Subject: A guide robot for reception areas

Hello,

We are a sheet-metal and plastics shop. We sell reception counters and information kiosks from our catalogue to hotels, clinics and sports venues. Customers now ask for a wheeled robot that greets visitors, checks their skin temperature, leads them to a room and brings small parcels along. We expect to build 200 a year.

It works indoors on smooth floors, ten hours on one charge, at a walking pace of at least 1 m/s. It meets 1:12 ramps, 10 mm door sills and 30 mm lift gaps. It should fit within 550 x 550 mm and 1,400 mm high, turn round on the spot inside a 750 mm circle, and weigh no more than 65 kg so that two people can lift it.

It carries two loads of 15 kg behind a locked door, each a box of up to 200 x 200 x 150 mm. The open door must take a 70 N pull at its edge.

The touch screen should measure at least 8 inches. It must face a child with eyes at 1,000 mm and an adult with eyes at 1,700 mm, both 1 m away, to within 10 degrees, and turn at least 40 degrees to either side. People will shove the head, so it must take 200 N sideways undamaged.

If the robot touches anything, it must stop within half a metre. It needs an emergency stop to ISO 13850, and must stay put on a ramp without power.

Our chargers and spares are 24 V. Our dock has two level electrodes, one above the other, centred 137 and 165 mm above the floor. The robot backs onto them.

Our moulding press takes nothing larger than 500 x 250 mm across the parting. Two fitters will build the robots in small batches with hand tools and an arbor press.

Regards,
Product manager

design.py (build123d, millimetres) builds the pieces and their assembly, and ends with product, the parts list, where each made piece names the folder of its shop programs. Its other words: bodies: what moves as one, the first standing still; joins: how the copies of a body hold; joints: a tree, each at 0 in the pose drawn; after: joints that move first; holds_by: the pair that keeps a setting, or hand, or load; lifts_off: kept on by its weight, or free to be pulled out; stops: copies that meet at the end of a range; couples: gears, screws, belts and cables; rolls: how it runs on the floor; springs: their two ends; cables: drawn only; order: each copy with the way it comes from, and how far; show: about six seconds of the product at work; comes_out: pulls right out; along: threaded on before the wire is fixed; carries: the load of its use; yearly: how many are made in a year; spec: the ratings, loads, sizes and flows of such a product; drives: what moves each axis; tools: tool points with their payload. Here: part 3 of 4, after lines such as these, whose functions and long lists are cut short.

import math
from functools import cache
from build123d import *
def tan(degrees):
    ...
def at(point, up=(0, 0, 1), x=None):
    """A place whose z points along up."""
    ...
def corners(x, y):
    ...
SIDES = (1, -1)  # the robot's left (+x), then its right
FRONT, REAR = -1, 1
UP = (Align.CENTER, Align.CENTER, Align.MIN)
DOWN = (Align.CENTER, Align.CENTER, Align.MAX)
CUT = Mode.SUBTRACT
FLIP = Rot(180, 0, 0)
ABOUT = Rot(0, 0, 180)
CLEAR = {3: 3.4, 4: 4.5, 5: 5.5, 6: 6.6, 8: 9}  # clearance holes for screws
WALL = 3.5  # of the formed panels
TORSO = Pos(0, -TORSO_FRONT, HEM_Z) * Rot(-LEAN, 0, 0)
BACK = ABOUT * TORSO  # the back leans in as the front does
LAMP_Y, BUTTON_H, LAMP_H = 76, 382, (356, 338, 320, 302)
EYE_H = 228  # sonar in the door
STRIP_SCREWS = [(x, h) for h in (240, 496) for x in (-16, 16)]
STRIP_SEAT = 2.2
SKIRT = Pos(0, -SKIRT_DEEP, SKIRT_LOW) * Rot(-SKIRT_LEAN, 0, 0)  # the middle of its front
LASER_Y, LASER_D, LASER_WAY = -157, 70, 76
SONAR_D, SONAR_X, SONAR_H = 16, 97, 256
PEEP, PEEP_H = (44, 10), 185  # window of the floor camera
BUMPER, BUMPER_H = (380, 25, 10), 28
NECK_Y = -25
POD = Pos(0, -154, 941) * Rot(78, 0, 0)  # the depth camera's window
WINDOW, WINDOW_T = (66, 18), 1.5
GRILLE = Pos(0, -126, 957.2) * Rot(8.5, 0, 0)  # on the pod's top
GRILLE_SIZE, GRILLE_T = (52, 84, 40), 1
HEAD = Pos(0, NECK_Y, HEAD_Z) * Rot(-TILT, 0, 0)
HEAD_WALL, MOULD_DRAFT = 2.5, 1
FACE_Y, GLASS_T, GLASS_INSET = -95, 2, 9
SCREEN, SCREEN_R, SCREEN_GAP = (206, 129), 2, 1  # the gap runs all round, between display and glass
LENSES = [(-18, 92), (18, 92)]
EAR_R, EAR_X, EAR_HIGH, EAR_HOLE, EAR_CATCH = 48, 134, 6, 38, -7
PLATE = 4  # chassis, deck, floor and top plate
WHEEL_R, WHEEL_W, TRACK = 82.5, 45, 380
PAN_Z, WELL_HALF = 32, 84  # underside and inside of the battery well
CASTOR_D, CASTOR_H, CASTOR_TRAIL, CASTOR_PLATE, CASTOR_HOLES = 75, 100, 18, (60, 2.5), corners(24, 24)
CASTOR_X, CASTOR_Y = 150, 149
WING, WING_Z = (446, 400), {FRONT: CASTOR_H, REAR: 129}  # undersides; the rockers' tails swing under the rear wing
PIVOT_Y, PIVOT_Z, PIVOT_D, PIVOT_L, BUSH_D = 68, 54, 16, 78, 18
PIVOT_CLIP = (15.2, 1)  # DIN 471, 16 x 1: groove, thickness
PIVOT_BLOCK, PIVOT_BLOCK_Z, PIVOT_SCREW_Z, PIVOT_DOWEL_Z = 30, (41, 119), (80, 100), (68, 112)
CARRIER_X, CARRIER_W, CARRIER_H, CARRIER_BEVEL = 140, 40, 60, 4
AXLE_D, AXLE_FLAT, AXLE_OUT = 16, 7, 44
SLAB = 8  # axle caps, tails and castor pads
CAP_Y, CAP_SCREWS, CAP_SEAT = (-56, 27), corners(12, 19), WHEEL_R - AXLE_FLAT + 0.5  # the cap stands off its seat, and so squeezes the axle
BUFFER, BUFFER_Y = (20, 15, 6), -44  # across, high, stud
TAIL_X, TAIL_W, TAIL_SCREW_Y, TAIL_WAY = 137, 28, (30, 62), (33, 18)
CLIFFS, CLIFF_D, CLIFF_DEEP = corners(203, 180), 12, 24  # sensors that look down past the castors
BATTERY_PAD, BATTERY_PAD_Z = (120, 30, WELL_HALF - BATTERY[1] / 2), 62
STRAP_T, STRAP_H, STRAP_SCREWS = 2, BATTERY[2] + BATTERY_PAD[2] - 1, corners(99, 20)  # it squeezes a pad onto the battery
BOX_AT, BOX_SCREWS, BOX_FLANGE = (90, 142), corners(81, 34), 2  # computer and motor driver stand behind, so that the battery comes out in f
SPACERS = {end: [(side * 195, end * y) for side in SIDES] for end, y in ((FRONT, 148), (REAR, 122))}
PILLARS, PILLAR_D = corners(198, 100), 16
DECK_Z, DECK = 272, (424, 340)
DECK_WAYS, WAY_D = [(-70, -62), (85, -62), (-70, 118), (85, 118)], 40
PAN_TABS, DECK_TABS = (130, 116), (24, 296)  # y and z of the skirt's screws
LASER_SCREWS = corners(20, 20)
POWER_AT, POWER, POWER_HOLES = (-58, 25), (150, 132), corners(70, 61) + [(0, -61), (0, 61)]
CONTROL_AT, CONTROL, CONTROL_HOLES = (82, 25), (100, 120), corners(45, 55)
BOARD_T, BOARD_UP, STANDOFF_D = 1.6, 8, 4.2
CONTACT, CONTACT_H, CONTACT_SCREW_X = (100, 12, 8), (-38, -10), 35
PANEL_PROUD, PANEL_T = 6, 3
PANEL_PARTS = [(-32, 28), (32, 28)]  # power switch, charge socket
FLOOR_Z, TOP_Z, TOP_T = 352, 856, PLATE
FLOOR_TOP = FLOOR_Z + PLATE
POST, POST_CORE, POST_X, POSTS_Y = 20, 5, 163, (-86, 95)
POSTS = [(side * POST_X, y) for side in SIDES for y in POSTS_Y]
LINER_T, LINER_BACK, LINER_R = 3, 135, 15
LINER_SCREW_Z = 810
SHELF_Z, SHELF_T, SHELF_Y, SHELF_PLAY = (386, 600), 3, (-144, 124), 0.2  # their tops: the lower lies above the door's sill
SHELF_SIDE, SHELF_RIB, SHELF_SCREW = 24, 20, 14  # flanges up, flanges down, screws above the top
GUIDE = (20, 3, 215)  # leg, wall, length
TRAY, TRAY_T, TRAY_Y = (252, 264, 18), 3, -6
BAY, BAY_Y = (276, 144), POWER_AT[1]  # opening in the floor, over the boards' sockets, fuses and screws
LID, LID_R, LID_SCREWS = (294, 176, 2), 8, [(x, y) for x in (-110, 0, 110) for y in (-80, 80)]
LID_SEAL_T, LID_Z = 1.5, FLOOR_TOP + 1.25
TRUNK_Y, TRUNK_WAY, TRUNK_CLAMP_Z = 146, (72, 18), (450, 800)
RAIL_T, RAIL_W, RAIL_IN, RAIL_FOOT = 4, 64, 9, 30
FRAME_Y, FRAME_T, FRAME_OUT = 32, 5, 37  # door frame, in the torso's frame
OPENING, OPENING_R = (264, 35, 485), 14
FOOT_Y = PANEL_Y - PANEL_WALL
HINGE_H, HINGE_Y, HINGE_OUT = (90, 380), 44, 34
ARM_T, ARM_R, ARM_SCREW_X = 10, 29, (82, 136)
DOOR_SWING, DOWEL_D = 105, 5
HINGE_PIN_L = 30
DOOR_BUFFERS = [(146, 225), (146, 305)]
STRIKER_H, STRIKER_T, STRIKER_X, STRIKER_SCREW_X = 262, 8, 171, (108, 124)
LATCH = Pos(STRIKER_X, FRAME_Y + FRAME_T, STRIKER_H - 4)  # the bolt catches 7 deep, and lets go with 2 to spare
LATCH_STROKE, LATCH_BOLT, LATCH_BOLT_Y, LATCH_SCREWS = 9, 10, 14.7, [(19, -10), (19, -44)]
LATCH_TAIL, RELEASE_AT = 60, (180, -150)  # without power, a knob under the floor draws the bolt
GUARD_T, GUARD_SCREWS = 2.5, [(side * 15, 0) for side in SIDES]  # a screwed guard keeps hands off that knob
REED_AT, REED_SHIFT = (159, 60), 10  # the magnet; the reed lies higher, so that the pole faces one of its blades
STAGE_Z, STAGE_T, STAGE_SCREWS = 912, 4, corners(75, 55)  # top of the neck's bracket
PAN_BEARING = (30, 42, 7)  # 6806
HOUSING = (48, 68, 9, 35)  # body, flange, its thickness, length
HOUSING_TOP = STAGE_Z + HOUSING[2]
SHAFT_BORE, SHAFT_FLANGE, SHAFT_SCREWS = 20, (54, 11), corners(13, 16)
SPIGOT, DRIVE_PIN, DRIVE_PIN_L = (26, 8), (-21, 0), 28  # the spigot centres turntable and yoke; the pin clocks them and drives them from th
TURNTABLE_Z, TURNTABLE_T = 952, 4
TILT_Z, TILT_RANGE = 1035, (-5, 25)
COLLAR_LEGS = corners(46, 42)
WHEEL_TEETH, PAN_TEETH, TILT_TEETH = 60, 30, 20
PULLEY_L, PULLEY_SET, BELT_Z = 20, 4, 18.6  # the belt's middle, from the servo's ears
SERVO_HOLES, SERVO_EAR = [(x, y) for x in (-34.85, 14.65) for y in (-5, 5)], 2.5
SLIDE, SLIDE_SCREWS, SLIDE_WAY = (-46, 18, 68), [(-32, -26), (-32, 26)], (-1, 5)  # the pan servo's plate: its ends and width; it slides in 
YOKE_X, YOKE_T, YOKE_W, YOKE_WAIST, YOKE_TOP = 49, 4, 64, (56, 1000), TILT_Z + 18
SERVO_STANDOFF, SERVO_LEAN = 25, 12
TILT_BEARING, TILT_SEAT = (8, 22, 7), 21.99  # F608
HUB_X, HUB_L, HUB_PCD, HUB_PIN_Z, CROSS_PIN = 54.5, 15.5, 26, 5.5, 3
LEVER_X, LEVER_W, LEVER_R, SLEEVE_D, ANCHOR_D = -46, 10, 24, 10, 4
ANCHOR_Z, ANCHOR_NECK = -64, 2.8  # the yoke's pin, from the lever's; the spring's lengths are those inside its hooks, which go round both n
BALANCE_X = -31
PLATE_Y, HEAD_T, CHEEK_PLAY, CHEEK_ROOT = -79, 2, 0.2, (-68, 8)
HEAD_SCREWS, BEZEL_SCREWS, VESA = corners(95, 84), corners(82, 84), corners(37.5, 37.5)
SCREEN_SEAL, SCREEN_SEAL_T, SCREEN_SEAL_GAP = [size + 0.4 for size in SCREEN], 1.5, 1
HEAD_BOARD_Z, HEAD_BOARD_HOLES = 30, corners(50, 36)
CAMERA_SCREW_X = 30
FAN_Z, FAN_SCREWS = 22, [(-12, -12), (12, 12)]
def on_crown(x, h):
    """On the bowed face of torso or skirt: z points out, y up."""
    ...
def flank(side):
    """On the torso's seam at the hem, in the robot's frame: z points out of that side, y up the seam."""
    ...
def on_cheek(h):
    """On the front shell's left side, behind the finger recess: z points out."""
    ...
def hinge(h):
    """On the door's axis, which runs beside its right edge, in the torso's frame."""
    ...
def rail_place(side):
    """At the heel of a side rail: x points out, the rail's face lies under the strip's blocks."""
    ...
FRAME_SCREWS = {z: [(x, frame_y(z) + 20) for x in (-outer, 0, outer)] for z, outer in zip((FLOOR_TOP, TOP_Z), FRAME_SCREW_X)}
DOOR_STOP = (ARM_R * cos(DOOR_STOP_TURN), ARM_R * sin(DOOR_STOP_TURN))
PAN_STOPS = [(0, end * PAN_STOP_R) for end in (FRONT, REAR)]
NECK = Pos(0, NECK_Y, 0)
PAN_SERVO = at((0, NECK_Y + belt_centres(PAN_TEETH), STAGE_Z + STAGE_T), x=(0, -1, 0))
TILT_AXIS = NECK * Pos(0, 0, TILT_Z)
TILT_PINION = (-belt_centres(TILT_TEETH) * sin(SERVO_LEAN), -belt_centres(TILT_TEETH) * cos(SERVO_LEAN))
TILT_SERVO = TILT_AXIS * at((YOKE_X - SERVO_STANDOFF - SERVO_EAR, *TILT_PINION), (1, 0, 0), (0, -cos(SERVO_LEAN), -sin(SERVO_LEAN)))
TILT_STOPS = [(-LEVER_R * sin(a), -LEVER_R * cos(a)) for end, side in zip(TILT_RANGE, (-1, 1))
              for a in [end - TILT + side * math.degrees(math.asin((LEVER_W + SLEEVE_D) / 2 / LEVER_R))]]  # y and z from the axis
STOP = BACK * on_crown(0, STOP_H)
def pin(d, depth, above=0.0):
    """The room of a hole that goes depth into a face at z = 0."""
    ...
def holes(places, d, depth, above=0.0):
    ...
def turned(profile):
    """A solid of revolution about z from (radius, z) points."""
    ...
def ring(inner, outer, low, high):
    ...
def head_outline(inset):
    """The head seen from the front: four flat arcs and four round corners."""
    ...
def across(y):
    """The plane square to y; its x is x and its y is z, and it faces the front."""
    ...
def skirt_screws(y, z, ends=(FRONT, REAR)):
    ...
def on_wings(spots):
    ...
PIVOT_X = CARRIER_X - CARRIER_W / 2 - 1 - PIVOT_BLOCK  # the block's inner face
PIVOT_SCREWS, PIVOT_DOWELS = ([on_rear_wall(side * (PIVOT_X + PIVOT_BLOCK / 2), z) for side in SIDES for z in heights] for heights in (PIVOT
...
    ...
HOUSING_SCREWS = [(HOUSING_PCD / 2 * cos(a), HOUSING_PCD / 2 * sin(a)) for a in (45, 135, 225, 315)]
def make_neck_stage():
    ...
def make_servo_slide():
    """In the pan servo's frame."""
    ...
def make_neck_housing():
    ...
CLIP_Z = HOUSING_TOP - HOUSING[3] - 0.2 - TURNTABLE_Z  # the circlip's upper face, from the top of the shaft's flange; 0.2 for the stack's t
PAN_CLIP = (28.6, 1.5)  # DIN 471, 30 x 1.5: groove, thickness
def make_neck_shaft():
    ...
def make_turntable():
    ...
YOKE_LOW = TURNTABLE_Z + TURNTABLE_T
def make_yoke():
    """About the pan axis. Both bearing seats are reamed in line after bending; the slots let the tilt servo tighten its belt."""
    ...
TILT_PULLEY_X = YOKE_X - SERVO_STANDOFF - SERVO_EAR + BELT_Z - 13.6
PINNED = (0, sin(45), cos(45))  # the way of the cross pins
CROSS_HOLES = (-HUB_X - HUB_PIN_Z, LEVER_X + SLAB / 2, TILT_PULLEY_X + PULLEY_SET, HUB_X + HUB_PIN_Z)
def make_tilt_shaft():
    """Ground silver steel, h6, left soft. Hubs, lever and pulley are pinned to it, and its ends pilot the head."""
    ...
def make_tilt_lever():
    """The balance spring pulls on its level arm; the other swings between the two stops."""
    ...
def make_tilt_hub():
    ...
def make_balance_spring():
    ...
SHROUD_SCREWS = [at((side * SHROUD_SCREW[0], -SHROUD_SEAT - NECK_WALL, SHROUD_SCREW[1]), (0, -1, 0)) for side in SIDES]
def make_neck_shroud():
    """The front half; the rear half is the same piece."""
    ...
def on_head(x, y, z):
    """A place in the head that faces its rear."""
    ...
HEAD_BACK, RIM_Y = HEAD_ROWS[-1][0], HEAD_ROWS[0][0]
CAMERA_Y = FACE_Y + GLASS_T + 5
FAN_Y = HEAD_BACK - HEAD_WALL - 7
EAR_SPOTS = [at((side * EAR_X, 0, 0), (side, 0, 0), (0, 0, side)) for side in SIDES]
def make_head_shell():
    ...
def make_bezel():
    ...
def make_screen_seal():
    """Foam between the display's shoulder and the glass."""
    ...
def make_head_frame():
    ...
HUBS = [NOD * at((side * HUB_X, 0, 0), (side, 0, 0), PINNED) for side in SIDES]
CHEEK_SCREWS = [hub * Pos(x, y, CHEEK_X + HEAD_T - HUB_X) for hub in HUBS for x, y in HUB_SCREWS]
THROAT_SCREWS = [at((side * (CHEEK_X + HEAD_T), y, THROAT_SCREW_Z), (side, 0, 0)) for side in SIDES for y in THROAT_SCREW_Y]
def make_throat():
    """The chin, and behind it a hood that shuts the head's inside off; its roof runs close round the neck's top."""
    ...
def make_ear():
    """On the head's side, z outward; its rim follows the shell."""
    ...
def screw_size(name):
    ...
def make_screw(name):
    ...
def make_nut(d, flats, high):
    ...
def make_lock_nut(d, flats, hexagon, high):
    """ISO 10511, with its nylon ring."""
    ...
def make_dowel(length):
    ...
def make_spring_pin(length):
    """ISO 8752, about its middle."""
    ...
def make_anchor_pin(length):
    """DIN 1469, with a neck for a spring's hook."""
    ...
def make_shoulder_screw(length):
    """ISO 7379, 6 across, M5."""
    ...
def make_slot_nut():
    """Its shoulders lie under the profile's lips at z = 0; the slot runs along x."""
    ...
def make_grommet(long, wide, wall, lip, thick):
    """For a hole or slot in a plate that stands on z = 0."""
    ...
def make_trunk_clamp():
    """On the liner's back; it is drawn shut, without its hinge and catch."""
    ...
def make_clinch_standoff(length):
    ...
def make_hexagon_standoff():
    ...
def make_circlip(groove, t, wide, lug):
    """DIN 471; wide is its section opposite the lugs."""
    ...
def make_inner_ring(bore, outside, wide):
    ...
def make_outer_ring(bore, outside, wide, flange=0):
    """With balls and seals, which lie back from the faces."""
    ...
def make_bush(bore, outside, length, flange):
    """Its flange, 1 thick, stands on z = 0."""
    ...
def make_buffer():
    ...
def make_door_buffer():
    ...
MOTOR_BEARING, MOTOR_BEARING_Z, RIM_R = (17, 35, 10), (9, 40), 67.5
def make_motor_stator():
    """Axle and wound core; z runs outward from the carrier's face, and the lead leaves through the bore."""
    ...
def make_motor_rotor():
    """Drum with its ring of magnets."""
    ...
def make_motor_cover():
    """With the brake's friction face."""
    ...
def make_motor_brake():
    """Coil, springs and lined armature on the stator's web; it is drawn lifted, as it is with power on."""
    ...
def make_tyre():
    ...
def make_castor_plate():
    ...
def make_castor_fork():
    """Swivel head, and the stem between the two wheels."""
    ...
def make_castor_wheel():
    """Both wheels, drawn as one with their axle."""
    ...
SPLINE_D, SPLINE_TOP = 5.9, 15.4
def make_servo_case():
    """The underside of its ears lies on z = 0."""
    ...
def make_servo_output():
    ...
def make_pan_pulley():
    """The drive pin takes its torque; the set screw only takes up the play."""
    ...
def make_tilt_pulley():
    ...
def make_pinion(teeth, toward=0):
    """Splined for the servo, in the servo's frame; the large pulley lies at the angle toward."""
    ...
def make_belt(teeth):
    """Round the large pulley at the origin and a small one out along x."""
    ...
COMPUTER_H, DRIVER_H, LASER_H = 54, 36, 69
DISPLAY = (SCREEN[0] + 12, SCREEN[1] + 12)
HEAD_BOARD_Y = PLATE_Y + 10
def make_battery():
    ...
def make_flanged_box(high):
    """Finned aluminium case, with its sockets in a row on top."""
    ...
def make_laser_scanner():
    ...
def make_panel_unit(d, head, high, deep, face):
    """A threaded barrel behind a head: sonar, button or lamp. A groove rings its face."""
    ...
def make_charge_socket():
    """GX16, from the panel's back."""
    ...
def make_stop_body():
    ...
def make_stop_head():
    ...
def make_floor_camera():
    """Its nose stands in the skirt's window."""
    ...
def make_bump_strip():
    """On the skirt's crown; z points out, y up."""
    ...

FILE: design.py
def make_latch_case():
    with BuildPart() as case:
        Box(27, 28, 54, align=(Align.CENTER, Align.MIN, Align.MAX))
        Box(23.5, 1.5, 54, align=(Align.MIN, Align.MIN, Align.MAX))
        add(holes([at((x, 1.5, h), (0, 1, 0)) for x, h in LATCH_SCREWS], CLEAR[3], 2), mode=CUT)
        with Locations((0, LATCH_BOLT_Y, 0)):
            Box(LATCH_BOLT + 0.2, LATCH_BOLT + 0.2, 14, align=DOWN, mode=CUT)
        with Locations((0, LATCH_BOLT_Y, -14)):
            add([pin(16.2, 20 + LATCH_STROKE), pin(4.2, LATCH_TAIL)], mode=CUT)
    return case.part


def make_latch_bolt():
    """Sprung out; the striker rides up its bevel, and the release cord hangs on its tail."""
    with BuildPart() as bolt:
        with BuildSketch(Plane.YZ):
            Polygon(*[(LATCH_BOLT_Y + y, z) for y, z in ((-5, -14), (5, -14), (5, 11), (4, 11), (-5, 2))], align=None)
        extrude(amount=5, both=True)
        add([Pos(0, LATCH_BOLT_Y, -14) * pin(16, 20), Pos(0, LATCH_BOLT_Y, 0) * pin(4, LATCH_TAIL)])
    return bolt.part


def make_block(x, y, z):
    with BuildPart() as block:
        with BuildSketch():
            RectangleRounded(x, y, 1.5)
        extrude(amount=z)
    return block.part


def make_release_knob():
    return turned([(0, -5), (6, -5), (6, -3), (3.5, -2), (3.5, 0), (0, 0)])


def make_magnet():
    return pin(10, 0, 4)


def make_depth_camera():
    with BuildPart() as camera:
        with BuildSketch():
            SlotOverall(60, 14)
        extrude(amount=14)
        add(holes([Pos(side * 20, 0) * FLIP for side in SIDES], 3, 7) + holes([(x, 0, 14) for x in (-22, 0, 22)], 7, 1), mode=CUT)
        with BuildSketch():  # USB-C socket
            SlotOverall(8.4, 2.6)
        extrude(amount=6.2, mode=CUT)
    return camera.part


def make_face_glass():
    with BuildPart() as glass:
        with BuildSketch(across(FACE_Y + GLASS_T)):
            add(head_outline(GLASS_INSET))
            RectangleRounded(SCREEN[0] + 2 * SCREEN_GAP, SCREEN[1] + 2 * SCREEN_GAP, SCREEN_R + SCREEN_GAP, mode=CUT)
            with Locations(*LENSES):
                Circle(4.7, mode=CUT)
        extrude(amount=GLASS_T)
    return glass.part


def make_display():
    """With the VESA 75 pattern, M4, in its back."""
    with BuildPart() as display:
        with BuildSketch(across(PLATE_Y)):
            Rectangle(*DISPLAY)
        extrude(amount=PLATE_Y - FACE_Y - GLASS_T - SCREEN_SEAL_GAP)
        with BuildSketch(across(PLATE_Y)):
            RectangleRounded(*SCREEN, SCREEN_R)
        extrude(amount=PLATE_Y - FACE_Y)
        add(holes([on_head(x, PLATE_Y, z) for x, z in VESA], 4, 6), mode=CUT)
    return display.part


def make_face_camera():
    """A colour and a thermal camera on one board; z points to the rear."""
    with BuildPart() as camera:
        with BuildSketch():
            RectangleRounded(2 * CAMERA_SCREW_X + 8, 16, 2)
            with Locations(*[(side * CAMERA_SCREW_X, 0) for side in SIDES]):
                Circle(1.2, mode=CUT)
        extrude(amount=BOARD_T)
        add(holes([(x, 0) for x, _ in LENSES], 9, CAMERA_Y + 2 - FACE_Y - 0.3))
    return camera.part


def make_head_computer():
    with BuildPart() as computer:
        add(bare_board((110, 82), HEAD_BOARD_HOLES))
        with Locations((0, 0, BOARD_T)):
            Box(40, 36, 3, align=UP)
            with GridLocations(5.4, 0, 8, 1):
                Box(1.6, 36, 11, align=UP)
            with GridLocations(18, 68, 5, 2):
                Box(12, 7, 6, align=UP)
    return computer.part


def make_fan():
    with BuildPart() as fan:
        with BuildSketch():
            RectangleRounded(30, 30, 3)
            Circle(13.8, mode=CUT)
            Circle(8)
            with PolarLocations(11, 7):
                Rectangle(7, 3, rotation=25)
            with Locations(*corners(12, 12)):
                Circle(1.6, mode=CUT)
        extrude(amount=10)
    return fan.part


def make_speaker():
    return turned([(0, -5.5), (8.5, -5.5), (8.5, -3), (16.3, -3), (20, -0.7), (20, 0), (17.4, 0), (6, -2), (0, -1.2)])


# ---------------------------------------------------------------- where each copy stands
HERE = Location()
CARRIERS = [Pos(side * CARRIER_X, 0, 0) for side in SIDES]
MOTORS = [at((side * (CARRIER_X + CARRIER_W / 2), 0, WHEEL_R), (side, 0, 0), (0, 0, 1)) for side in SIDES]
PIVOTS = [at((side * PIVOT_X, PIVOT_Y, PIVOT_Z), (side, 0, 0), (0, -side, 0)) for side in SIDES]
CASTORS_AT = [at((x, y, CASTOR_H), x=(0, -1, 0)) for x, y in corners(-CASTOR_X, CASTOR_Y)]  # left and right in front, then behind
COMPUTER, DRIVER = (Pos(side * BOX_AT[0], BOX_AT[1], WING_Z[REAR] + PLATE) * ABOUT for side in SIDES)
DECK_TOP = DECK_Z + PLATE
BOARD_Z = DECK_TOP + BOARD_UP
PANEL = ABOUT * HATCH_AT
SWITCH_AT = PANEL * Pos(*PANEL_PARTS[0], PANEL_PROUD)
SOCKET_AT = PANEL * Pos(*PANEL_PARTS[1], PANEL_PROUD - PANEL_T)
SONARS_AT = SONARS + [ABOUT * sonar for sonar in SONARS] + [TORSO * on_crown(0, EYE_H)] + SIDE_SONARS
CLIFFS_AT = [place * Pos(0, 0, -PLATE) * FLIP for place in on_wings(CLIFFS)]
SONAR_DEEP, BUTTON_DEEP, LAMP_DEEP = 14, 22, 18
PEEP_AT = SKIRT * on_crown(0, PEEP_H)
BUTTON_AT = TORSO * on_cheek(BUTTON_H)
LAMPS_AT = [TORSO * on_cheek(h) for h in LAMP_H]
HINGES = [TORSO * hinge(h) for h in HINGE_H]

STRIP_SPOTS = [flank(side) * Pos(x, h, 0) * (ABOUT if x < 0 else HERE) for end in (FRONT, REAR) for side in SIDES for x, h in STRIP_SCREWS if x * side * end > 0]
MAGNET = TORSO * at((REED_AT[0], FOOT_Y, REED_AT[1]), (0, -1, 0))
REED = TORSO * at((REED_AT[0] + 2, FRAME_Y + FRAME_T, REED_AT[1] + REED_SHIFT), (0, 1, 0), (1, 0, 0))  # it feels the magnet through the frame
PAN_PULLEY = NECK * Pos(0, 0, HOUSING_TOP)
PAN_BEARINGS = [NECK * Pos(0, 0, z) for z in (HOUSING_TOP - PAN_BEARING[2], HOUSING_TOP - HOUSING[3])]
TILT_PULLEY = TILT_AXIS * at((TILT_PULLEY_X, 0, 0), (1, 0, 0), PINNED)
TILT_BELT = TILT_AXIS * at((TILT_SERVO.position.X + BELT_Z, 0, 0), (1, 0, 0), (0, *TILT_PINION))
CROSS_PINS = [TILT_AXIS * at((x, 0, 0), PINNED, (1, 0, 0)) for x in CROSS_HOLES]
TILT_BEARINGS = [at((side * (HUB_X - TILT_BEARING[2]), NECK_Y, TILT_Z), (side, 0, 0)) for side in SIDES]
EARS = [HEAD * spot for spot in EAR_SPOTS]
HEAD_BOARD = HEAD * on_head(0, HEAD_BOARD_Y, HEAD_BOARD_Z)
FAN = HEAD * on_head(0, FAN_Y - 10, FAN_Z)
ANTENNA = HEAD * on_head(0, HEAD_BACK - HEAD_WALL - 1, 52)


def behind(places, wall):
    """Where a nut lies behind a panel."""
    return [place * Pos(0, 0, -wall) * FLIP for place in places]


def down(spots, z):
    return [Pos(x, y, z) for x, y in spots]


def up(spots, z):
    return [Pos(x, y, z) * FLIP for x, y in spots]


def along_tilt(x, y=0, z=0):
    """From the middle of the tilt axis, and pointing along it; its y is up."""
    return TILT_AXIS * at((x, y, z), (1, 0, 0), (0, 1, 0))


def castor_seats(end, low):
    """A left and a right one, with their undersides at low and their tongues toward the drive axle."""
    return [at((side * CASTOR_X, end * CASTOR_Y, low + SLAB * (side != end)), (0, 0, side * end), (side, 0, 0)) for side in SIDES]


PLACES = {
    "Pivot block": [Pos(side * (PIVOT_X + PIVOT_BLOCK / 2), 0, 0) for side in SIDES],
    "Pivot dowel": [place * FLIP for place in PIVOT_DOWELS],
    "Pivot pin": [pivot * Pos(0, 0, -PIVOT_END) for pivot in PIVOTS],
    "Pivot bush": [pivot * place for pivot in PIVOTS for place in (Pos(0, 0, PIVOT_BLOCK + 1) * FLIP, Pos(0, 0, PIVOT_BLOCK + 1 + CARRIER_W))],
    "Pivot circlip": [pivot * place for pivot in PIVOTS for place in (Rot(0, 180, 0), Pos(0, 0, PIVOT_SPAN))],
    "Carrier": CARRIERS,
    "Axle cap": [carrier * Pos(0, 0, WHEEL_R - AXLE_FLAT - SLAB) for carrier in CARRIERS],
    "Rocker tail": castor_seats(REAR, CASTOR_H),
    "Castor pad": castor_seats(FRONT, CASTOR_H + PLATE),
    "Buffer": [place for side in SIDES for place in (Pos(side * CARRIER_X, BUFFER_Y, WHEEL_R - AXLE_FLAT), Pos(side * CASTOR_X, CASTOR_Y, CASTOR_H + SLAB))],
    "Motor stator": MOTORS,
    "Motor brake": MOTORS,
    "Motor rotor": MOTORS,
    "Motor cover": MOTORS,
    "Tyre": MOTORS,
    "Motor inner ring": [motor * Pos(0, 0, z) for motor in MOTORS for z in MOTOR_BEARING_Z],
    "Motor outer ring": [motor * Pos(0, 0, z) for motor in MOTORS for z in MOTOR_BEARING_Z],
    "Castor plate": CASTORS_AT,
    "Castor fork": CASTORS_AT,
    "Castor wheel": CASTORS_AT,
    "Cliff sensor": CLIFFS_AT,
    "Cliff sensor nut": on_wings(CLIFFS),
    "Battery pad": [at((0, end * WELL_HALF, BATTERY_PAD_Z), (0, -end, 0), (1, 0, 0)) for end in (FRONT, REAR)] + up([(0, 0)], PAN_Z + PLATE + STRAP_H),
    "Front spacer": on_wings(SPACERS[FRONT]),
    "Rear spacer": on_wings(SPACERS[REAR]),
    "Board standoff": down(BOARD_SPOTS, DECK_Z),
    "Deck grommet": down(DECK_WAYS, DECK_Z),
    "Pillar": down(PILLARS, DECK_TOP),
    "Sonar": SONARS_AT,
    "Sonar nut": behind(SONARS_AT, WALL + 0.02),
    "Panel nut": behind([ABOUT * spot for spot in HATCH_SPOTS], WALL),
    "Charging contact": [PANEL * Pos(0, h, PANEL_PROUD) for h in CONTACT_H],
    "Frame post": down(POSTS, FLOOR_TOP),
    "Slot nut": [spot * Pos(0, 0, -LINER_T - 1.8) for spot in LINER_HOLES],
    "Side rail": [rail_place(side) for side in SIDES],
    "Shelf": [Pos(0, 0, z) for z in SHELF_Z],
    "Tray guide": [at((side * SHELF_HALF, sum(POSTS_Y) / 2, z + SHELF_SCREW - GUIDE[0] / 2), x=(-side, 0, 0)) for z in SHELF_Z for side in SIDES],
    "Tray": [Pos(0, TRAY_Y, z) for z in SHELF_Z],
    "Trunk grommet": [Pos(0, TRUNK_Y, z) for z in (FLOOR_Z, TOP_Z)],
    "Trunk clamp": [Pos(0, LINER_BACK, z) for z in TRUNK_CLAMP_Z],
    "Hinge lug": [place * Pos(0, 0, -1) for place in HINGES],
    "Hinge arm": HINGES,
    "Hinge bush": [place * end for place in HINGES for end in (FLIP, Pos(0, 0, ARM_T))],
    "Hinge washer": [place * Pos(0, 0, ARM_T + 1) for place in HINGES],
    "Hinge spring": [place * Pos(0, 0, ARM_T + 2) for place in HINGES],
    "Door buffer": [TORSO * at((x, FRAME_Y, h), (0, 1, 0)) for x, h in DOOR_BUFFERS],
    "Hinge pin": [place * Pos(0, 0, -1) for place in HINGES],
    "Door stop pin": [place * Pos(*DOOR_STOP, ARM_T) * FLIP for place in HINGES],
    "Shell block": [spot * Pos(0, 0, -RAIL_IN) for spot in STRIP_SPOTS],
    "Side strip": [flank(side) for side in SIDES],
    "Lamp": LAMPS_AT,
    "Lamp nut": behind(LAMPS_AT, WALL),
    "Pan inner ring": PAN_BEARINGS,
    "Pan outer ring": PAN_BEARINGS,
    "Servo case": [PAN_SERVO, TILT_SERVO],
    "Servo output": [PAN_SERVO, TILT_SERVO],
    "Servo standoff": [TILT_SERVO * Pos(x, y, SERVO_EAR) for x, y in SERVO_HOLES],
    "Pan stop pin": [NECK * spot for spot in up(PAN_STOPS, YOKE_LOW)],
    "Tilt stop pin": [along_tilt(-YOKE_X - YOKE_T, y, z) for y, z in TILT_STOPS],
    "Tilt stop sleeve": [along_tilt(-YOKE_X, y, z) for y, z in TILT_STOPS],
    "Hub pin": CROSS_PINS[:2] + CROSS_PINS[3:],
    "Pulley pin": CROSS_PINS[2:3],
    "Tilt inner ring": TILT_BEARINGS,
    "Tilt outer ring": TILT_BEARINGS,
    "Tilt hub": [HEAD * hub for hub in HUBS],
    "Neck shroud": [NECK, NECK * ABOUT],
    "Head standoff": [HEAD * on_head(x, PLATE_Y, HEAD_BOARD_Z + z) for x, z in HEAD_BOARD_HOLES],
    "Ear": EARS,
    "Speaker": [ear * Pos(0, 0, EAR_HIGH - 4) for ear in EARS],
}

# Screws that run in metal have a locking patch on their thread, unless a lock nut holds them. The axle caps' are tightened to 2 N m.
SCREWS = {
    "Pivot screw": ("ISO7380 M8x20", PIVOT_SCREWS),
    "Tail screw": ("ISO4762 M8x20", [carrier * Pos(0, y, CASTOR_H + SLAB) for carrier in CARRIERS for y in TAIL_SCREW_Y]),
    "Cap screw": ("ISO4762 M5x20", [cap * spot for cap in PLACES["Axle cap"] for spot in up(CAP_SCREWS, 0)]),
    "Castor screw": ("ISO7380 M6x12", [castor * spot for castor in CASTORS_AT for spot in up(CASTOR_HOLES, -CASTOR_PLATE[1])]),
    "Strap screw": ("ISO4762 M4x6", down(STRAP_SCREWS, PAN_Z + PLATE + STRAP_T)),
    "Box screw": ("ISO4762 M4x6", [box * spot for box in (COMPUTER, DRIVER) for spot in down(BOX_SCREWS, BOX_FLANGE)]),
    "Spacer screw": ("ISO4762 M6x16", behind(on_wings(SPACERS[FRONT] + SPACERS[REAR]), PLATE)),
    "Deck screw": ("ISO4762 M6x16", down(SPACERS[FRONT] + SPACERS[REAR], DECK_TOP)),
    "Scanner screw": ("ISO4762 M3x8", up([(x, LASER_Y + y) for x, y in LASER_SCREWS], DECK_Z)),
    "Board screw": ("ISO7380 M3x6", down(BOARD_SPOTS, BOARD_Z + BOARD_T)),
    "Pillar screw": ("ISO4762 M8x20", up(PILLARS, DECK_Z)),
    "Floor screw": ("ISO4762 M8x20", down(PILLARS, FLOOR_TOP)),
    "Skirt screw": ("ISO7380 M4x10", skirt_screws(*PAN_TABS) + skirt_screws(*DECK_TABS)),
    "Panel screw": ("ISO7380 M4x16", [ABOUT * spot * Pos(0, 0, 4) for spot in HATCH_SPOTS]),
    "Contact screw": ("ISO7380 M4x10", [contact * spot for contact in PLACES["Charging contact"] for spot in up([(side * CONTACT_SCREW_X, 0) for side in SIDES], -PANEL_T)]),
    "Frame foot screw": ("ISO7380 M6x16", up(POSTS, FLOOR_Z)),
    "Frame top screw": ("ISO7380 M6x16", down(POSTS, TOP_Z + TOP_T)),
    "Rail foot screw": ("ISO7380 M4x8", up(rail_screws(FLOOR_TOP), FLOOR_Z)),
    "Rail top screw": ("ISO7380 M4x8", down(rail_screws(TOP_Z), TOP_Z + TOP_T)),
    "Liner screw": ("ISO7380 M4x8", liner_screws(LINER_SCREW_Z)),
    "Shelf screw": ("ISO7380 M4x14", [spot for z in SHELF_Z for spot in liner_screws(z + SHELF_SCREW, SHELF_PLAY + SHELF_T + GUIDE[1])]),
    "Lid screw": ("ISO7380 M4x8", down([(x, BAY_Y + y) for x, y in LID_SCREWS], LID_Z + LID[2])),
    "Guard screw": ("ISO7380 M4x6", up([(RELEASE_AT[0] + x, RELEASE_AT[1] + y) for x, y in GUARD_SCREWS], FLOOR_Z - GUARD_T)),
    "Sill screw": ("ISO7380 M4x10", down(FRAME_SCREWS[FLOOR_TOP], FLOOR_TOP + FRAME_T)),
    "Lintel screw": ("ISO7380 M4x10", down(FRAME_SCREWS[TOP_Z], TOP_Z + TOP_T)),
    "Lug screw": ("ISO7380 M4x12", [TORSO * spot for spot in LUG_SCREWS]),
    "Door screw": ("ISO7380 M4x12", [TORSO * spot * Pos(0, 0, 0.08) for spot in ARM_SCREWS + STRIKER_SCREWS]),  # the formed sheet comes a little thick under the heads
    "Latch screw": ("ISO7380 M3x6", [TORSO * LATCH * at((x, 1.5, h), (0, 1, 0)) for x, h in LATCH_SCREWS]),
    "Strip screw": ("ISO4762 M4x16", [spot * Pos(0, 0, STRIP_SEAT) for spot in STRIP_SPOTS]),
    "Stage screw": ("ISO4762 M4x8", down(STAGE_SCREWS, TOP_Z + TOP_T + STAGE_T)),
    "Housing screw": ("ISO4762 M4x14", [NECK * spot for spot in down(HOUSING_SCREWS, HOUSING_TOP)]),
    "Pan servo screw": ("ISO7380 M3x6", [PAN_SERVO * spot for spot in down(SERVO_HOLES, SERVO_EAR)]),
    "Slide screw": ("ISO4762 M4x8", [PAN_SERVO * spot for spot in down(SLIDE_SCREWS, 0)]),
    "Pinion screw": ("ISO7380 M3x6", [servo * Pos(0, 0, SPLINE_TOP + 2) for servo in PLACES["Servo case"]]),
    "Pan set screw": ("ISO4026 M4x6", [PAN_PULLEY * at((PAN_BEARING[0] / 2 + 6, 0, PULLEY_SET), (1, 0, 0))]),
    "Collar screw": ("ISO4762 M4x10", [NECK * spot for spot in down(COLLAR_LEGS, STAGE_Z + 6)]),
    "Depth camera screw": ("ISO7380 M3x8", [POD * spot for spot in up([(side * 20, 0) for side in SIDES], -19)]),
    "Turntable screw": ("ISO4762 M4x16", [NECK * spot for spot in down(SHAFT_SCREWS, YOKE_LOW + YOKE_T)]),
    "Tilt servo screw": ("ISO4762 M3x8", [TILT_SERVO * spot for spot in up(SERVO_HOLES, 0)]),
    "Standoff screw": ("ISO7380 M3x8", [TILT_SERVO * spot for spot in down(SERVO_HOLES, SERVO_EAR + SERVO_STANDOFF + YOKE_T)]),
    "Shroud screw": ("ISO7380 M3x6", [half * spot for half in PLACES["Neck shroud"] for spot in SHROUD_SCREWS]),
    "Face camera screw": ("TAPPING 2.2x6.5", [HEAD * on_head(side * CAMERA_SCREW_X, CAMERA_Y + 2 + BOARD_T, LENSES[0][1]) for side in SIDES]),
    "Display screw": ("ISO7380 M4x6", [HEAD * on_head(x, PLATE_Y + HEAD_T, z) for x, z in VESA]),
    "Head board screw": ("ISO7380 M3x6", [HEAD_BOARD * spot for spot in down(HEAD_BOARD_HOLES, BOARD_T)]),
    "Fan screw": ("TAPPING 2.9x16", [HEAD * on_head(x, FAN_Y - 10, FAN_Z + z) * FLIP for x, z in FAN_SCREWS]),
    "Head screw": ("TAPPING 3.5x16", [HEAD * on_head(x, PLATE_Y + HEAD_T + 3, z) for x, z in HEAD_SCREWS]),
    "Bezel screw": ("TAPPING 3.5x13", [HEAD * on_head(x, PLATE_Y + HEAD_T, z) for x, z in BEZEL_SCREWS]),
    "Throat screw": ("TAPPING 2.9x9.5", [HEAD * spot for spot in THROAT_SCREWS]),
    "Cheek screw": ("ISO4762 M3x6", [HEAD * spot for spot in CHEEK_SCREWS]),
}
PLACES |= {name: places for name, (_, places) in SCREWS.items()}


def placed(name, piece=None):
    piece = piece or make_screw(SCREWS[name][0])
    return [place * piece for place in PLACES[name]]


if __name__ == "__main__":
    assembly = Compound(children=[
        HERE * make_chassis(),  # Chassis-1
        *placed("Pivot block", make_pivot_block()),  # Pivot block
        *placed("Pivot dowel", make_dowel(14)),  # Pivot dowel
        *placed("Pivot pin", make_pivot_pin()),  # Pivot pin
        *placed("Pivot bush", make_bush(PIVOT_D, BUSH_D, 12, 24)),  # Pivot bush
        *placed("Pivot circlip", make_circlip(*PIVOT_CLIP, 2.2, 3.7)),  # Pivot circlip
        *placed("Carrier", make_carrier()),  # Carrier
        *placed("Rocker tail", make_rocker_tail()),  # Rocker tail
        *placed("Castor pad", make_castor_pad()),  # Castor pad
        *placed("Buffer", make_buffer()),  # Buffer
        *placed("Axle cap", make_axle_cap()),  # Axle cap
        *placed("Motor stator", make_motor_stator()),  # Motor stator
        *placed("Motor brake", make_motor_brake()),  # Motor brake
        *placed("Motor inner ring", make_inner_ring(*MOTOR_BEARING)),  # Motor inner ring
        *placed("Motor outer ring", make_outer_ring(*MOTOR_BEARING)),  # Motor outer ring
        *placed("Motor rotor", make_motor_rotor()),  # Motor rotor
        *placed("Motor cover", make_motor_cover()),  # Motor cover
        *placed("Tyre", make_tyre()),  # Tyre
        *placed("Castor plate", make_castor_plate()),  # Castor plate
        *placed("Castor fork", make_castor_fork()),  # Castor fork
        *placed("Castor wheel", make_castor_wheel()),  # Castor wheel
        *placed("Cliff sensor", make_panel_unit(CLIFF_D, 15, 2, CLIFF_DEEP, 9)),  # Cliff sensor
        *placed("Cliff sensor nut", make_nut(CLIFF_D, 17, 4)),  # Cliff sensor nut
        *placed("Battery pad", make_block(*BATTERY_PAD)),  # Battery pad
        Pos(0, 0, PAN_Z + PLATE) * make_battery(),  # Battery-1
        Pos(0, 0, PAN_Z + PLATE) * make_battery_strap(),  # Battery strap-1
        COMPUTER * make_flanged_box(COMPUTER_H),  # Computer-1
        DRIVER * make_flanged_box(DRIVER_H),  # Motor driver-1
        *placed("Front spacer", make_front_spacer()),  # Front spacer
        *placed("Rear spacer", make_rear_spacer()),  # Rear spacer
        HERE * make_deck(),  # Deck-1
        *placed("Board standoff", make_clinch_standoff(PLATE + BOARD_UP)),  # Board standoff
        *placed("Deck grommet", make_grommet(WAY_D, WAY_D, 4, 2, 1.5)),  # Deck grommet
        Pos(*POWER_AT, BOARD_Z) * make_power_board(),  # Power board-1
        Pos(*CONTROL_AT, BOARD_Z) * make_control_board(),  # Control board-1
        Pos(0, LASER_Y, DECK_TOP) * make_laser_scanner(),  # Laser scanner-1
        *placed("Pillar", make_pillar()),  # Pillar
        HERE * make_front_skirt(),  # Front skirt-1
        ABOUT * make_rear_skirt(),  # Rear skirt-1
        *placed("Sonar", make_panel_unit(SONAR_D, 19, 1.2, SONAR_DEEP, 14)),  # Sonar
        *placed("Sonar nut", make_nut(SONAR_D, 18, 3)),  # Sonar nut
        PEEP_AT * make_camera_holder(),  # Camera holder-1
        PEEP_AT * PEEP_AIM * make_floor_camera(),  # Floor camera-1
        SKIRT * on_crown(0, BUMPER_H) * make_bump_strip(),  # Bump strip-1
        PANEL * make_service_panel(),  # Service panel-1
        *placed("Panel nut", make_lock_nut(4, 7, 3.2, 5)),  # Panel nut
        *placed("Charging contact", make_charging_contact()),  # Charging contact
        SWITCH_AT * make_panel_unit(16, 18, 2, BUTTON_DEEP, 12),  # Power switch-1
        SWITCH_AT * Pos(0, 0, -PANEL_T) * FLIP * make_nut(16, 18, 3),  # Power switch nut-1
        SOCKET_AT * make_charge_socket(),  # Charge socket-1
        SOCKET_AT * Pos(0, 0, PANEL_T) * make_nut(16, 18, 3),  # Charge socket nut-1
        HERE * make_floor_plate(),  # Floor plate-1
        Pos(0, BAY_Y, FLOOR_TOP) * make_lid_seal(),  # Lid seal-1
        Pos(0, BAY_Y, LID_Z) * make_bay_lid(),  # Bay lid-1
        HERE * make_top_plate(),  # Top plate-1
        *placed("Frame post", make_frame_post()),  # Frame post
        *placed("Slot nut", make_slot_nut()),  # Slot nut
        *placed("Side rail", make_side_rail()),  # Side rail
        HERE * make_liner(),  # Liner-1
        *placed("Shelf", make_shelf()),  # Shelf
        *placed("Tray guide", make_tray_guide()),  # Tray guide
        *placed("Tray", make_tray()),  # Tray
        HERE * make_door_frame(),  # Door frame-1
        *placed("Trunk grommet", make_grommet(*TRUNK_WAY, 1, 1.5, 1)),  # Trunk grommet
        *placed("Trunk clamp", make_trunk_clamp()),  # Trunk clamp
        TORSO * at((0, FRAME_Y, sum(OPENING[1:]) / 2), (0, -1, 0), (1, 0, 0)) * make_door_gasket(),  # Door gasket-1
        REED * make_block(14, 23, 3),  # Door sensor-1
        *placed("Door buffer", make_door_buffer()),  # Door buffer
        *placed("Hinge lug", make_hinge_lug()),  # Hinge lug
        *placed("Hinge arm", make_hinge_arm()),  # Hinge arm
        *placed("Hinge bush", make_bush(6, 8, 4, 12)),  # Hinge bush
        *placed("Hinge washer", ring(6.05, 12, 0, 1)),  # Hinge washer
        *placed("Hinge spring", make_hinge_spring()),  # Hinge spring
        *placed("Hinge pin", make_shoulder_screw(HINGE_PIN_L)),  # Hinge pin
        *placed("Door stop pin", make_dowel(20)),  # Door stop pin
        TORSO * Pos(0, 0, STRIKER_H) * make_striker(),  # Striker-1
        TORSO * LATCH * make_latch_case(),  # Latch case-1
        TORSO * LATCH * make_latch_bolt(),  # Latch bolt-1
        Pos(*RELEASE_AT, FLOOR_Z) * make_release_knob(),  # Release knob-1
        Pos(*RELEASE_AT, FLOOR_Z) * make_release_guard(),  # Release guard-1
        TORSO * make_door_panel(),  # Door panel-1
        MAGNET * make_magnet(),  # Magnet-1
        TORSO * make_door_skin(),  # Door skin-1
        TORSO * make_front_shell(),  # Front shell-1
        BACK * make_rear_shell(),  # Rear shell-1
        *placed("Shell block", make_shell_block()),  # Shell block
        *placed("Side strip", make_side_strip()),  # Side strip
        BUTTON_AT * make_panel_unit(16, 18, 2, BUTTON_DEEP, 12),  # Door button-1
        BUTTON_AT * Pos(0, 0, -WALL) * FLIP * make_nut(16, 18, 3),  # Door button nut-1
        *placed("Lamp", make_panel_unit(8, 10, 1.5, LAMP_DEEP, 5)),  # Lamp
        *placed("Lamp nut", make_nut(8, 11, 3)),  # Lamp nut
        STOP * make_stop_body(),  # Stop button-1
        STOP * make_stop_head(),  # Stop button head-1
        STOP * Pos(0, 0, -WALL - 0.05) * FLIP * make_nut(22, 25, 6),  # Stop button nut-1
        HERE * make_collar(),  # Collar-1
        POD * Pos(0, 0, -WINDOW_T) * make_collar_window(),  # Collar window-1
        POD * Pos(0, 0, -16) * make_depth_camera(),  # Depth camera-1
        GRILLE * Pos(0, 0, -GRILLE_T) * make_grille(),  # Grille-1
        GRILLE * Pos(0, 5, -GRILLE_T - 3) * make_block(46, 15, 3),  # Microphone-1
        HERE * make_neck_stage(),  # Neck stage-1
        NECK * Pos(0, 0, HOUSING_TOP) * make_neck_housing(),  # Neck housing-1
        *placed("Pan inner ring", make_inner_ring(*PAN_BEARING)),  # Pan inner ring
        *placed("Pan outer ring", make_outer_ring(*PAN_BEARING)),  # Pan outer ring
        NECK * Pos(0, 0, TURNTABLE_Z) * make_neck_shaft(),  # Neck shaft-1
        NECK * Pos(0, 0, TURNTABLE_Z + CLIP_Z - PAN_CLIP[1]) * make_circlip(*PAN_CLIP, 3.5, 5),  # Circlip-1
        PAN_PULLEY * make_pan_pulley(),  # Pan pulley-1
        NECK * Pos(*DRIVE_PIN, YOKE_LOW + YOKE_T - DRIVE_PIN_L) * make_dowel(DRIVE_PIN_L),  # Drive pin-1
        PAN_SERVO * Pos(0, 0, -STAGE_T) * make_servo_slide(),  # Servo slide-1
        *placed("Servo case", make_servo_case()),  # Servo case
        *placed("Servo output", make_servo_output()),  # Servo output
        PAN_SERVO * make_pinion(PAN_TEETH),  # Pan pinion-1
        NECK * at((0, 0, STAGE_Z + STAGE_T + BELT_Z), x=(0, 1, 0)) * make_belt(PAN_TEETH),  # Pan belt-1
        NECK * Pos(0, 0, TURNTABLE_Z) * make_turntable(),  # Turntable-1
        *placed("Pan stop pin", make_dowel(10)),  # Pan stop pin
        NECK * make_yoke(),  # Yoke-1
        *placed("Tilt stop pin", make_dowel(16)),  # Tilt stop pin
        *placed("Tilt stop sleeve", ring(DOWEL_D - 0.4, SLEEVE_D, 0, 11)),  # Tilt stop sleeve
        along_tilt(LEVER_X) * make_tilt_lever(),  # Tilt lever-1

        along_tilt(LEVER_X, LEVER_R) * make_anchor_pin(18),  # Lever anchor-1
        along_tilt(-YOKE_X - YOKE_T, LEVER_R, ANCHOR_Z) * make_anchor_pin(25),  # Yoke anchor-1
        TILT_AXIS * Pos(BALANCE_X, LEVER_R, ANCHOR_Z - ANCHOR_NECK / 2) * make_balance_spring(),  # Balance spring-1
        *placed("Servo standoff", make_hexagon_standoff()),  # Servo standoff
        TILT_SERVO * make_pinion(TILT_TEETH, -90 - 2 * SERVO_LEAN),  # Tilt pinion-1
        TILT_BELT * make_belt(TILT_TEETH),  # Tilt belt-1
        TILT_PULLEY * make_tilt_pulley(),  # Tilt pulley-1
        *placed("Tilt inner ring", make_inner_ring(*TILT_BEARING)),  # Tilt inner ring
        *placed("Tilt outer ring", make_outer_ring(*TILT_BEARING, 25)),  # Tilt outer ring
        TILT_AXIS * at((0, 0, 0), PINNED, (1, 0, 0)) * make_tilt_shaft(),  # Tilt shaft-1
        *placed("Hub pin", make_spring_pin(16)),  # Hub pin
        *placed("Pulley pin", make_spring_pin(30)),  # Pulley pin
        *placed("Tilt hub", make_tilt_hub()),  # Tilt hub
        *placed("Neck shroud", make_neck_shroud()),  # Neck shroud
        HEAD * make_head_frame(),  # Head frame-1
        HEAD * make_throat(),  # Throat-1
        *placed("Head standoff", make_clinch_standoff(HEAD_BOARD_Y - PLATE_Y)),  # Head standoff
        HEAD_BOARD * make_head_computer(),  # Head computer-1
        HEAD * make_display(),  # Display-1
        HEAD * on_head(0, FACE_Y + GLASS_T + SCREEN_SEAL_GAP, 0) * FLIP * make_screen_seal(),  # Screen seal-1
        HEAD * make_bezel(),  # Bezel-1
        HEAD * make_face_glass(),  # Face glass-1
        HEAD * on_head(0, CAMERA_Y + 2, LENSES[0][1]) * make_face_camera(),  # Face camera-1
        HEAD * make_head_shell(),  # Head shell-1
        FAN * make_fan(),  # Fan-1
        ANTENNA * make_block(45, 12, 1),  # Antenna-1
        *placed("Ear", make_ear()),  # Ear
        *placed("Speaker", make_speaker()),  # Speaker
        *placed("Pivot screw"),  # Pivot screw
        *placed("Tail screw"),  # Tail screw
        *placed("Cap screw"),  # Cap screw
        *placed("Castor screw"),  # Castor screw
        *placed("Strap screw"),  # Strap screw
        *placed("Box screw"),  # Box screw
        *placed("Spacer screw"),  # Spacer screw
        *placed("Deck screw"),  # Deck screw
        *placed("Scanner screw"),  # Scanner screw
        *placed("Board screw"),  # Board screw
        *placed("Pillar screw"),  # Pillar screw
        *placed("Floor screw"),  # Floor screw
        *placed("Skirt screw"),  # Skirt screw
        *placed("Panel screw"),  # Panel screw
        *placed("Contact screw"),  # Contact screw
        *placed("Frame foot screw"),  # Frame foot screw
        *placed("Frame top screw"),  # Frame top screw
        *placed("Rail foot screw"),  # Rail foot screw
        *placed("Rail top screw"),  # Rail top screw
        *placed("Liner screw"),  # Liner screw
        *placed("Shelf screw"),  # Shelf screw
        *placed("Lid screw"),  # Lid screw
        *placed("Guard screw"),  # Guard screw
        *placed("Sill screw"),  # Sill screw
        *placed("Lintel screw"),  # Lintel screw
        *placed("Lug screw"),  # Lug screw
        *placed("Door screw"),  # Door screw
        *placed("Latch screw"),  # Latch screw
        *placed("Strip screw"),  # Strip screw
        *placed("Stage screw"),  # Stage screw
        *placed("Housing screw"),  # Housing screw
        *placed("Pan servo screw"),  # Pan servo screw
        *placed("Slide screw"),  # Slide screw
        *placed("Pinion screw"),  # Pinion screw
        *placed("Pan set screw"),  # Pan set screw
        *placed("Collar screw"),  # Collar screw
        *placed("Depth camera screw"),  # Depth camera screw
        *placed("Turntable screw"),  # Turntable screw
        *placed("Tilt servo screw"),  # Tilt servo screw
        *placed("Standoff screw"),  # Standoff screw
        *placed("Shroud screw"),  # Shroud screw
        *placed("Face camera screw"),  # Face camera screw
        *placed("Display screw"),  # Display screw
        *placed("Head board screw"),  # Head board screw
        *placed("Fan screw"),  # Fan screw
        *placed("Head screw"),  # Head screw
        *placed("Bezel screw"),  # Bezel screw
        *placed("Throat screw"),  # Throat screw
        *placed("Cheek screw"),  # Cheek screw
    ])


# ---------------------------------------------------------------- the product
def every(*names):
    """The copies of these pieces; a copy's own name stands for itself."""
    return [copy for name in names for copy in ([name] if name[-1].isdigit() else [f"{name}-{k + 1}" for k in range(len(PLACES.get(name, [HERE])))])]


def share(k, of, *names):
    """The k-th of so many equal shares of each piece's copies."""
    return [copy for name in names for copies in [every(name)] for copy in copies[k * len(copies) // of:(k + 1) * len(copies) // of]]


def xyz(vector):
    return [round(value, 4) for value in Vector(vector)]


def spot(place, x=0.0, y=0.0, z=0.0):
    return xyz((place * Pos(x, y, z)).position)


def outward(place):
    return xyz(Plane(place).z_dir)


def put(way, travel, *names):
    return {"put": [copy for name in names for copy in ([name] if name[0] == "@" else every(name))], "from": way, "travel": travel}


def fit(travel, *names):
    """Steps that put copies in along their own axes."""
    ways = {}
    for copy in every(*names):
        name, k = copy.rsplit("-", 1)
        ways.setdefault(tuple(outward(PLACES[name][int(k) - 1])), []).append(copy)
    return [put(list(way), travel, *copies) for way, copies in ways.items()]


def screw_in(*names):
    return [step for name in names for step in fit(screw_size(SCREWS[name.split("-")[0]][0])[2] + 1, name)]


def group(name, first, *steps):
    return {"group": name, "steps": [{"put": every(*first) if isinstance(first, list) else every(first)}, *steps]}


def joined(how, firsts, seconds):
    """Each of the firsts with its share of the seconds."""
    firsts, seconds = every(*firsts), every(*seconds)
    return [[first, seconds[k * len(seconds) // len(firsts)], how] for k, first in enumerate(firsts)]


ABOVE, BELOW, AHEAD, ASTERN, LEFT, RIGHT = [0, 0, 1], [0, 0, -1], [0, -1, 0], [0, 1, 0], [1, 0, 0], [-1, 0, 0]
TORSO_UP, TORSO_OUT, TORSO_IN = outward(TORSO), outward(TORSO * Rot(90, 0, 0)), outward(TORSO * Rot(-90, 0, 0))
FACE_OUT, FACE_IN = outward(HEAD * Rot(90, 0, 0)), outward(HEAD * Rot(-90, 0, 0))
DOOR_AXIS = outward(HINGES[0] * FLIP)
HANDS = ("left", "right")
STATOR_PARTS, ROTOR_PARTS = ("Motor stator", "Motor brake", "Motor inner ring"), ("Motor outer ring", "Motor rotor", "Motor cover", "Tyre")
CASTOR_PARTS = ("Castor plate", "Castor fork", "Castor wheel")

ORDER = [
    {"put": ["Chassis-1"]},
    *[step for k, (hand, side) in enumerate(zip(HANDS, SIDES)) for step in (
        group(f"{hand} pivot", share(k, 2, "Pivot block"), put(ASTERN, 12, *share(k, 2, "Pivot dowel")),
              group(f"{hand} pin", share(k, 2, "Pivot pin"), *fit(6, *share(2 * k, 4, "Pivot circlip"))), put([-side, 0, 0], PIVOT_L, f"@{hand} pin")),
        put(AHEAD, 10, f"@{hand} pivot"), *screw_in(*share(k, 2, "Pivot screw")),
        group(f"{hand} carrier", share(k, 2, "Carrier"), *fit(14, *share(k, 2, "Pivot bush"))), put([side, 0, 0], 50, f"@{hand} carrier"), *fit(6, *share(2 * k + 1, 4, "Pivot circlip")),
        {"put": share(k, 2, *STATOR_PARTS, *ROTOR_PARTS), "path": [[0, 0, -18], [side * 70, 0, 0]]},
        group(f"{hand} cap", share(k, 2, "Axle cap"), *fit(8, *share(2 * k, 4, "Buffer"))), {"put": [f"@{hand} cap"], "path": [[0, 0, -3], [-side * 70, 0, 0]]},
        *screw_in(*share(k, 2, "Cap screw")),
        group(f"{hand} tail", share(k, 2, "Rocker tail"), *fit(8, *share(2 * k + 1, 4, "Buffer"))), put(ASTERN, 185, f"@{hand} tail"), *screw_in(*share(k, 2, "Tail screw")))],
    put(ABOVE, 10, "Castor pad"), *[put(BELOW, 60, *share(k, 4, *CASTOR_PARTS)) for k in range(4)], put(BELOW, 110, "Castor screw"),
    *fit(30, "Cliff sensor", "Cliff sensor nut"),
    *fit(10, "Battery pad-1", "Battery pad-2"), put(ABOVE, 140, "Battery"),
    group("strap", "Battery strap", *fit(10, "Battery pad-3")), put(ABOVE, 155, "@strap"), *screw_in("Strap screw"),
    put(ABOVE, 100, "Computer", "Motor driver"), *screw_in("Box screw"),
    put(ABOVE, 20, "Front spacer", "Rear spacer"), *screw_in("Spacer screw"),
    group("deck", "Deck", put(BELOW, 14, "Board standoff"), put(ABOVE, 10, "Deck grommet"), put(ABOVE, 10, "Power board", "Control board", "Laser scanner", "Pillar"),
          *screw_in("Board screw", "Scanner screw", "Pillar screw")),
    put(ABOVE, 30, "@deck"), *screw_in("Deck screw"),

    group("door leaf", "Door panel", *[step for k in range(2) for step in (
              group(f"hinge {k + 1}", share(k, 2, "Hinge arm"), *fit(12, *share(k, 2, "Hinge bush"))), put(TORSO_OUT, 70, f"@hinge {k + 1}"))],
          put(TORSO_OUT, 70, "Striker", "Magnet"), *screw_in("Door screw"),
          group("door face", "Door skin", *fit(20, "Sonar-5"), *fit(15, "Sonar nut-5")), put(TORSO_OUT, 30, "@door face")),
    group("door frame", "Door frame", put(TORSO_IN, 20, "Hinge lug", "Door sensor"), *screw_in("Lug screw"), put(TORSO_OUT, 10, "Door gasket", "Door buffer")),
    group("cabinet", "Floor plate", put(ABOVE, 10, "Trunk grommet-1", "Frame post", "Side rail"), *screw_in("Frame foot screw", "Rail foot screw"), put(BELOW, 10, "Release knob"), put(BELOW, 10, "Release guard"), *screw_in("Guard screw"),
          put(ABOVE, 470, "Slot nut"), put(ABOVE, 505, "Liner"), *screw_in("Liner screw"), put(ASTERN, 10, "Trunk clamp")),
    put(ABOVE, 30, "@cabinet"), *screw_in("Floor screw"),
    put(ABOVE, 505, "Lid seal"), put(ABOVE, 505, "Bay lid"), *screw_in("Lid screw"),  # once the trunk's leads are plugged in, from above
    *[step for k in range(2) for step in (put(AHEAD, 300, *share(k, 2, "Shelf")), put(AHEAD, 300, *share(k, 2, "Tray guide")), *screw_in(*share(k, 2, "Shelf screw")))],
    put(AHEAD, 100, "@door frame"), {"put": every("Sill screw"), "path": [[0, 0, 40], [0, -60, 0]]}, put(AHEAD, 310, "Tray"), put(TORSO_OUT, 60, "@door leaf"),
    *[step for k in range(2) for step in (
        group(f"hinge pin {k + 1}", share(k, 2, "Hinge pin"), put(DOOR_AXIS, 42, *share(k, 2, "Hinge spring")), put(DOOR_AXIS, 25, *share(k, 2, "Hinge washer"))),
        put(outward(HINGES[k]), 25, f"@hinge pin {k + 1}"))],
    *fit(12, "Door stop pin"), put(outward(TORSO * FLIP), 20, "Latch case", "Latch bolt"), *screw_in("Latch screw"),
    put(ABOVE, 20, "Top plate"), *screw_in("Frame top screw", "Rail top screw", "Lintel screw"), put(ABOVE, 10, "Trunk grommet-2"),

    group("pan servo", "Servo slide", put(ABOVE, 30, "Servo case-1", "Servo output-1"), *screw_in("Pan servo screw"), put(ABOVE, 10, "Pan pinion"), *screw_in("Pinion screw-1")),
    group("pan shaft", "Neck shaft", put(ABOVE, 22, "Drive pin"), put(BELOW, 61, "Pan pulley"), *screw_in("Pan set screw")),
    group("pan drive", "Neck stage", put(ABOVE, 36, "Neck housing"), *screw_in("Housing screw"),
          put(ABOVE, 10, "Pan inner ring-1", "Pan outer ring-1"), put(ABOVE, 46, "@pan shaft"),  # a tube through the empty lower seat backs the inner ring
          put(BELOW, 14, "Pan inner ring-2", "Pan outer ring-2"),  # pressed by both rings at once, with shaft and housing on a stepped anvil
          put(BELOW, 6, "Circlip"), put(ABOVE, 30, "@pan servo"),
          {"put": ["Pan belt-1"], "in_place": "wound"}, *screw_in("Slide screw")),  # the endless belt goes over the flanges with the servo slid in
    put(ABOVE, 30, "@pan drive"), *screw_in("Stage screw"),

    group("floor camera", "Camera holder", put(outward(PEEP_AT * PEEP_AIM * FLIP), 25, "Floor camera")),
    group("front skirt", "Front skirt", *fit(20, *[f"Sonar-{k}" for k in (1, 2, 6, 7)]), *fit(15, *[f"Sonar nut-{k}" for k in (1, 2, 6, 7)]),
          put(outward(PEEP_AT * FLIP), 10, "@floor camera"), put(AHEAD, 20, "Bump strip")),
    group("service panel", "Service panel", *fit(10, "Charging contact"), *screw_in("Contact screw"),
          put(outward(PANEL), 25, "Power switch"), put(outward(PANEL * FLIP), 25, "Power switch nut"),
          put(outward(PANEL * FLIP), 15, "Charge socket"), put(outward(PANEL), 12, "Charge socket nut")),
    group("rear skirt", "Rear skirt", *fit(20, "Sonar-3", "Sonar-4"), *fit(15, "Sonar nut-3", "Sonar nut-4"),
          put(outward(PANEL), 25, "@service panel"), *screw_in("Panel screw"), *fit(6, "Panel nut")),

    group("front shell", "Front shell", put(TORSO_IN, 40, *share(0, 2, "Shell block")), put(outward(BUTTON_AT), 25, "Door button", "Lamp"),
          put(outward(BUTTON_AT * FLIP), 22, "Door button nut", "Lamp nut")),
    group("rear shell", "Rear shell", put(AHEAD, 40, *share(1, 2, "Shell block")),
          put(outward(STOP), 50, "Stop button", "Stop button head"), put(outward(STOP * FLIP), 50, "Stop button nut")),
    put(TORSO_UP, 630, "@front shell"),
    group("collar", "Collar", put(outward(POD), 20, "Depth camera"), *screw_in("Depth camera screw"), put(outward(POD), 5, "Collar window"),
          group("grille", "Grille", put(outward(GRILLE * FLIP), 5, "Microphone")), put(outward(GRILLE), 10, "@grille")),
    put(ABOVE, 60, "@collar"), *screw_in("Collar screw"),
    put(outward(BACK * Rot(90, 0, 0)), 230, "@rear shell"), *fit(25, "Side strip"), *screw_in("Strip screw"),  # it comes off alone, for the pan belt's tension, latch and trunk

    group("tilt servo", ["Servo case-2", "Servo output-2"], put(LEFT, 10, "Tilt pinion"), *screw_in("Pinion screw-2"), put(LEFT, 30, "Servo standoff"), *screw_in("Tilt servo screw")),
    group("turntable", "Turntable", put(BELOW, 6, "Pan stop pin")), put(ABOVE, 20, "@turntable"),
    group("tilt lever", "Tilt lever", put(LEFT, 10, "Lever anchor")),
    group("yoke", "Yoke", put(LEFT, 8, "Tilt inner ring-1", "Tilt outer ring-1"), put(RIGHT, 27, "Tilt stop pin", "Yoke anchor"), put(LEFT, 14, "Tilt stop sleeve"),
          put(ABOVE, 65, "@tilt lever"), put(ABOVE, 65, "Tilt pulley"), put(RIGHT, 130, "Tilt shaft"),  # through the empty right seat; a tube backs the left inner ring from outside
          put(RIGHT, 29, "Tilt inner ring-2", "Tilt outer ring-2"),  # pressed by both rings at once, with an anvil behind the cheek and one at the shaft's far end
          *fit(22, "Tilt hub"), *fit(32, "Hub pin", "Pulley pin")),
    put(ABOVE, 20, "@yoke"), *screw_in("Turntable screw"),
    {"put": ["@tilt servo"], "path": [[-20, 0, 0], [0, -70, 0]]}, *screw_in("Standoff screw"),
    {"put": ["Tilt belt-1"], "in_place": "wound"}, put(ASTERN, 2, "Balance spring"),  # the belt is endless too: it goes in with the pulley, before the shaft
    *[{"put": [f"Neck shroud-{k + 1}"], "path": [[0, 0, 7.5], [0, end * 50, 0]]} for k, end in enumerate((FRONT, REAR))], *screw_in("Shroud screw"),

    group("screen", "Head frame", put(FACE_OUT, 12, "Head standoff"), put(FACE_OUT, 10, "Display"), *screw_in("Display screw"), put(FACE_OUT, 6, "Screen seal"),
          put(FACE_IN, 140, "Head computer"), *screw_in("Head board screw"), put(FACE_IN, 160, "Throat"), *screw_in("Throat screw")),
    group("face", "Bezel", put(FACE_OUT, 5, "Face glass"), put(FACE_IN, 20, "Face camera"), *screw_in("Face camera screw"), put(FACE_IN, 20, "@screen"), *screw_in("Bezel screw")),
    put(ABOVE, 80, "@face"), *screw_in("Cheek screw"),  # its back is still open, and the neck's leads are plugged in
    group("head shell", "Head shell", put(FACE_OUT, 170, "Fan", "Antenna"), *screw_in("Fan screw"), *[step for k, way in enumerate((LEFT, RIGHT)) for step in (
        group(f"ear {k + 1}", share(k, 2, "Speaker"), put(way, 22, *share(k, 2, "Ear"))), put(way, 18, f"@ear {k + 1}"))]),
    put(FACE_IN, 175, "@head shell"), *screw_in("Head screw"),

    put(AHEAD, 230, "@front skirt"), put(TORSO_IN, 230, "@rear skirt"), *screw_in("Skirt screw"),  # last on and first off: the front for the battery, the rear for computer and driver
]


def cable(d, *way, finish="black rubber"):
    """In straight runs from corner to corner, bent at each; a body's name holds for the corners that follow it."""
    body, bends = "base", []
    for item in way:
        if isinstance(item, str):
            body = item
        else:
            bends.append((body, Vector(*item)))
    runs = [b - a for (_, a), (_, b) in zip(bends, bends[1:])]
    room = [run.length * (0.95 if k in (0, len(runs) - 1) else 0.48) for k, run in enumerate(runs)]
    through = [(*bends[0], runs[0])]
    for k, (body, corner) in enumerate(bends[1:-1]):
        before, after = runs[k].normalized(), runs[k + 1].normalized()
        lead = min(max(4 * d * tan(before.get_angle(after) / 2), d), room[k], room[k + 1])
        through += [(body, corner - before * lead, before), (body, corner + after * lead, after)]
    through.append((*bends[-1], runs[-1]))
    return {"d": d, "finish": finish, "through": [[body, xyz(point), xyz(heading.normalized())] for body, point, heading in through]}
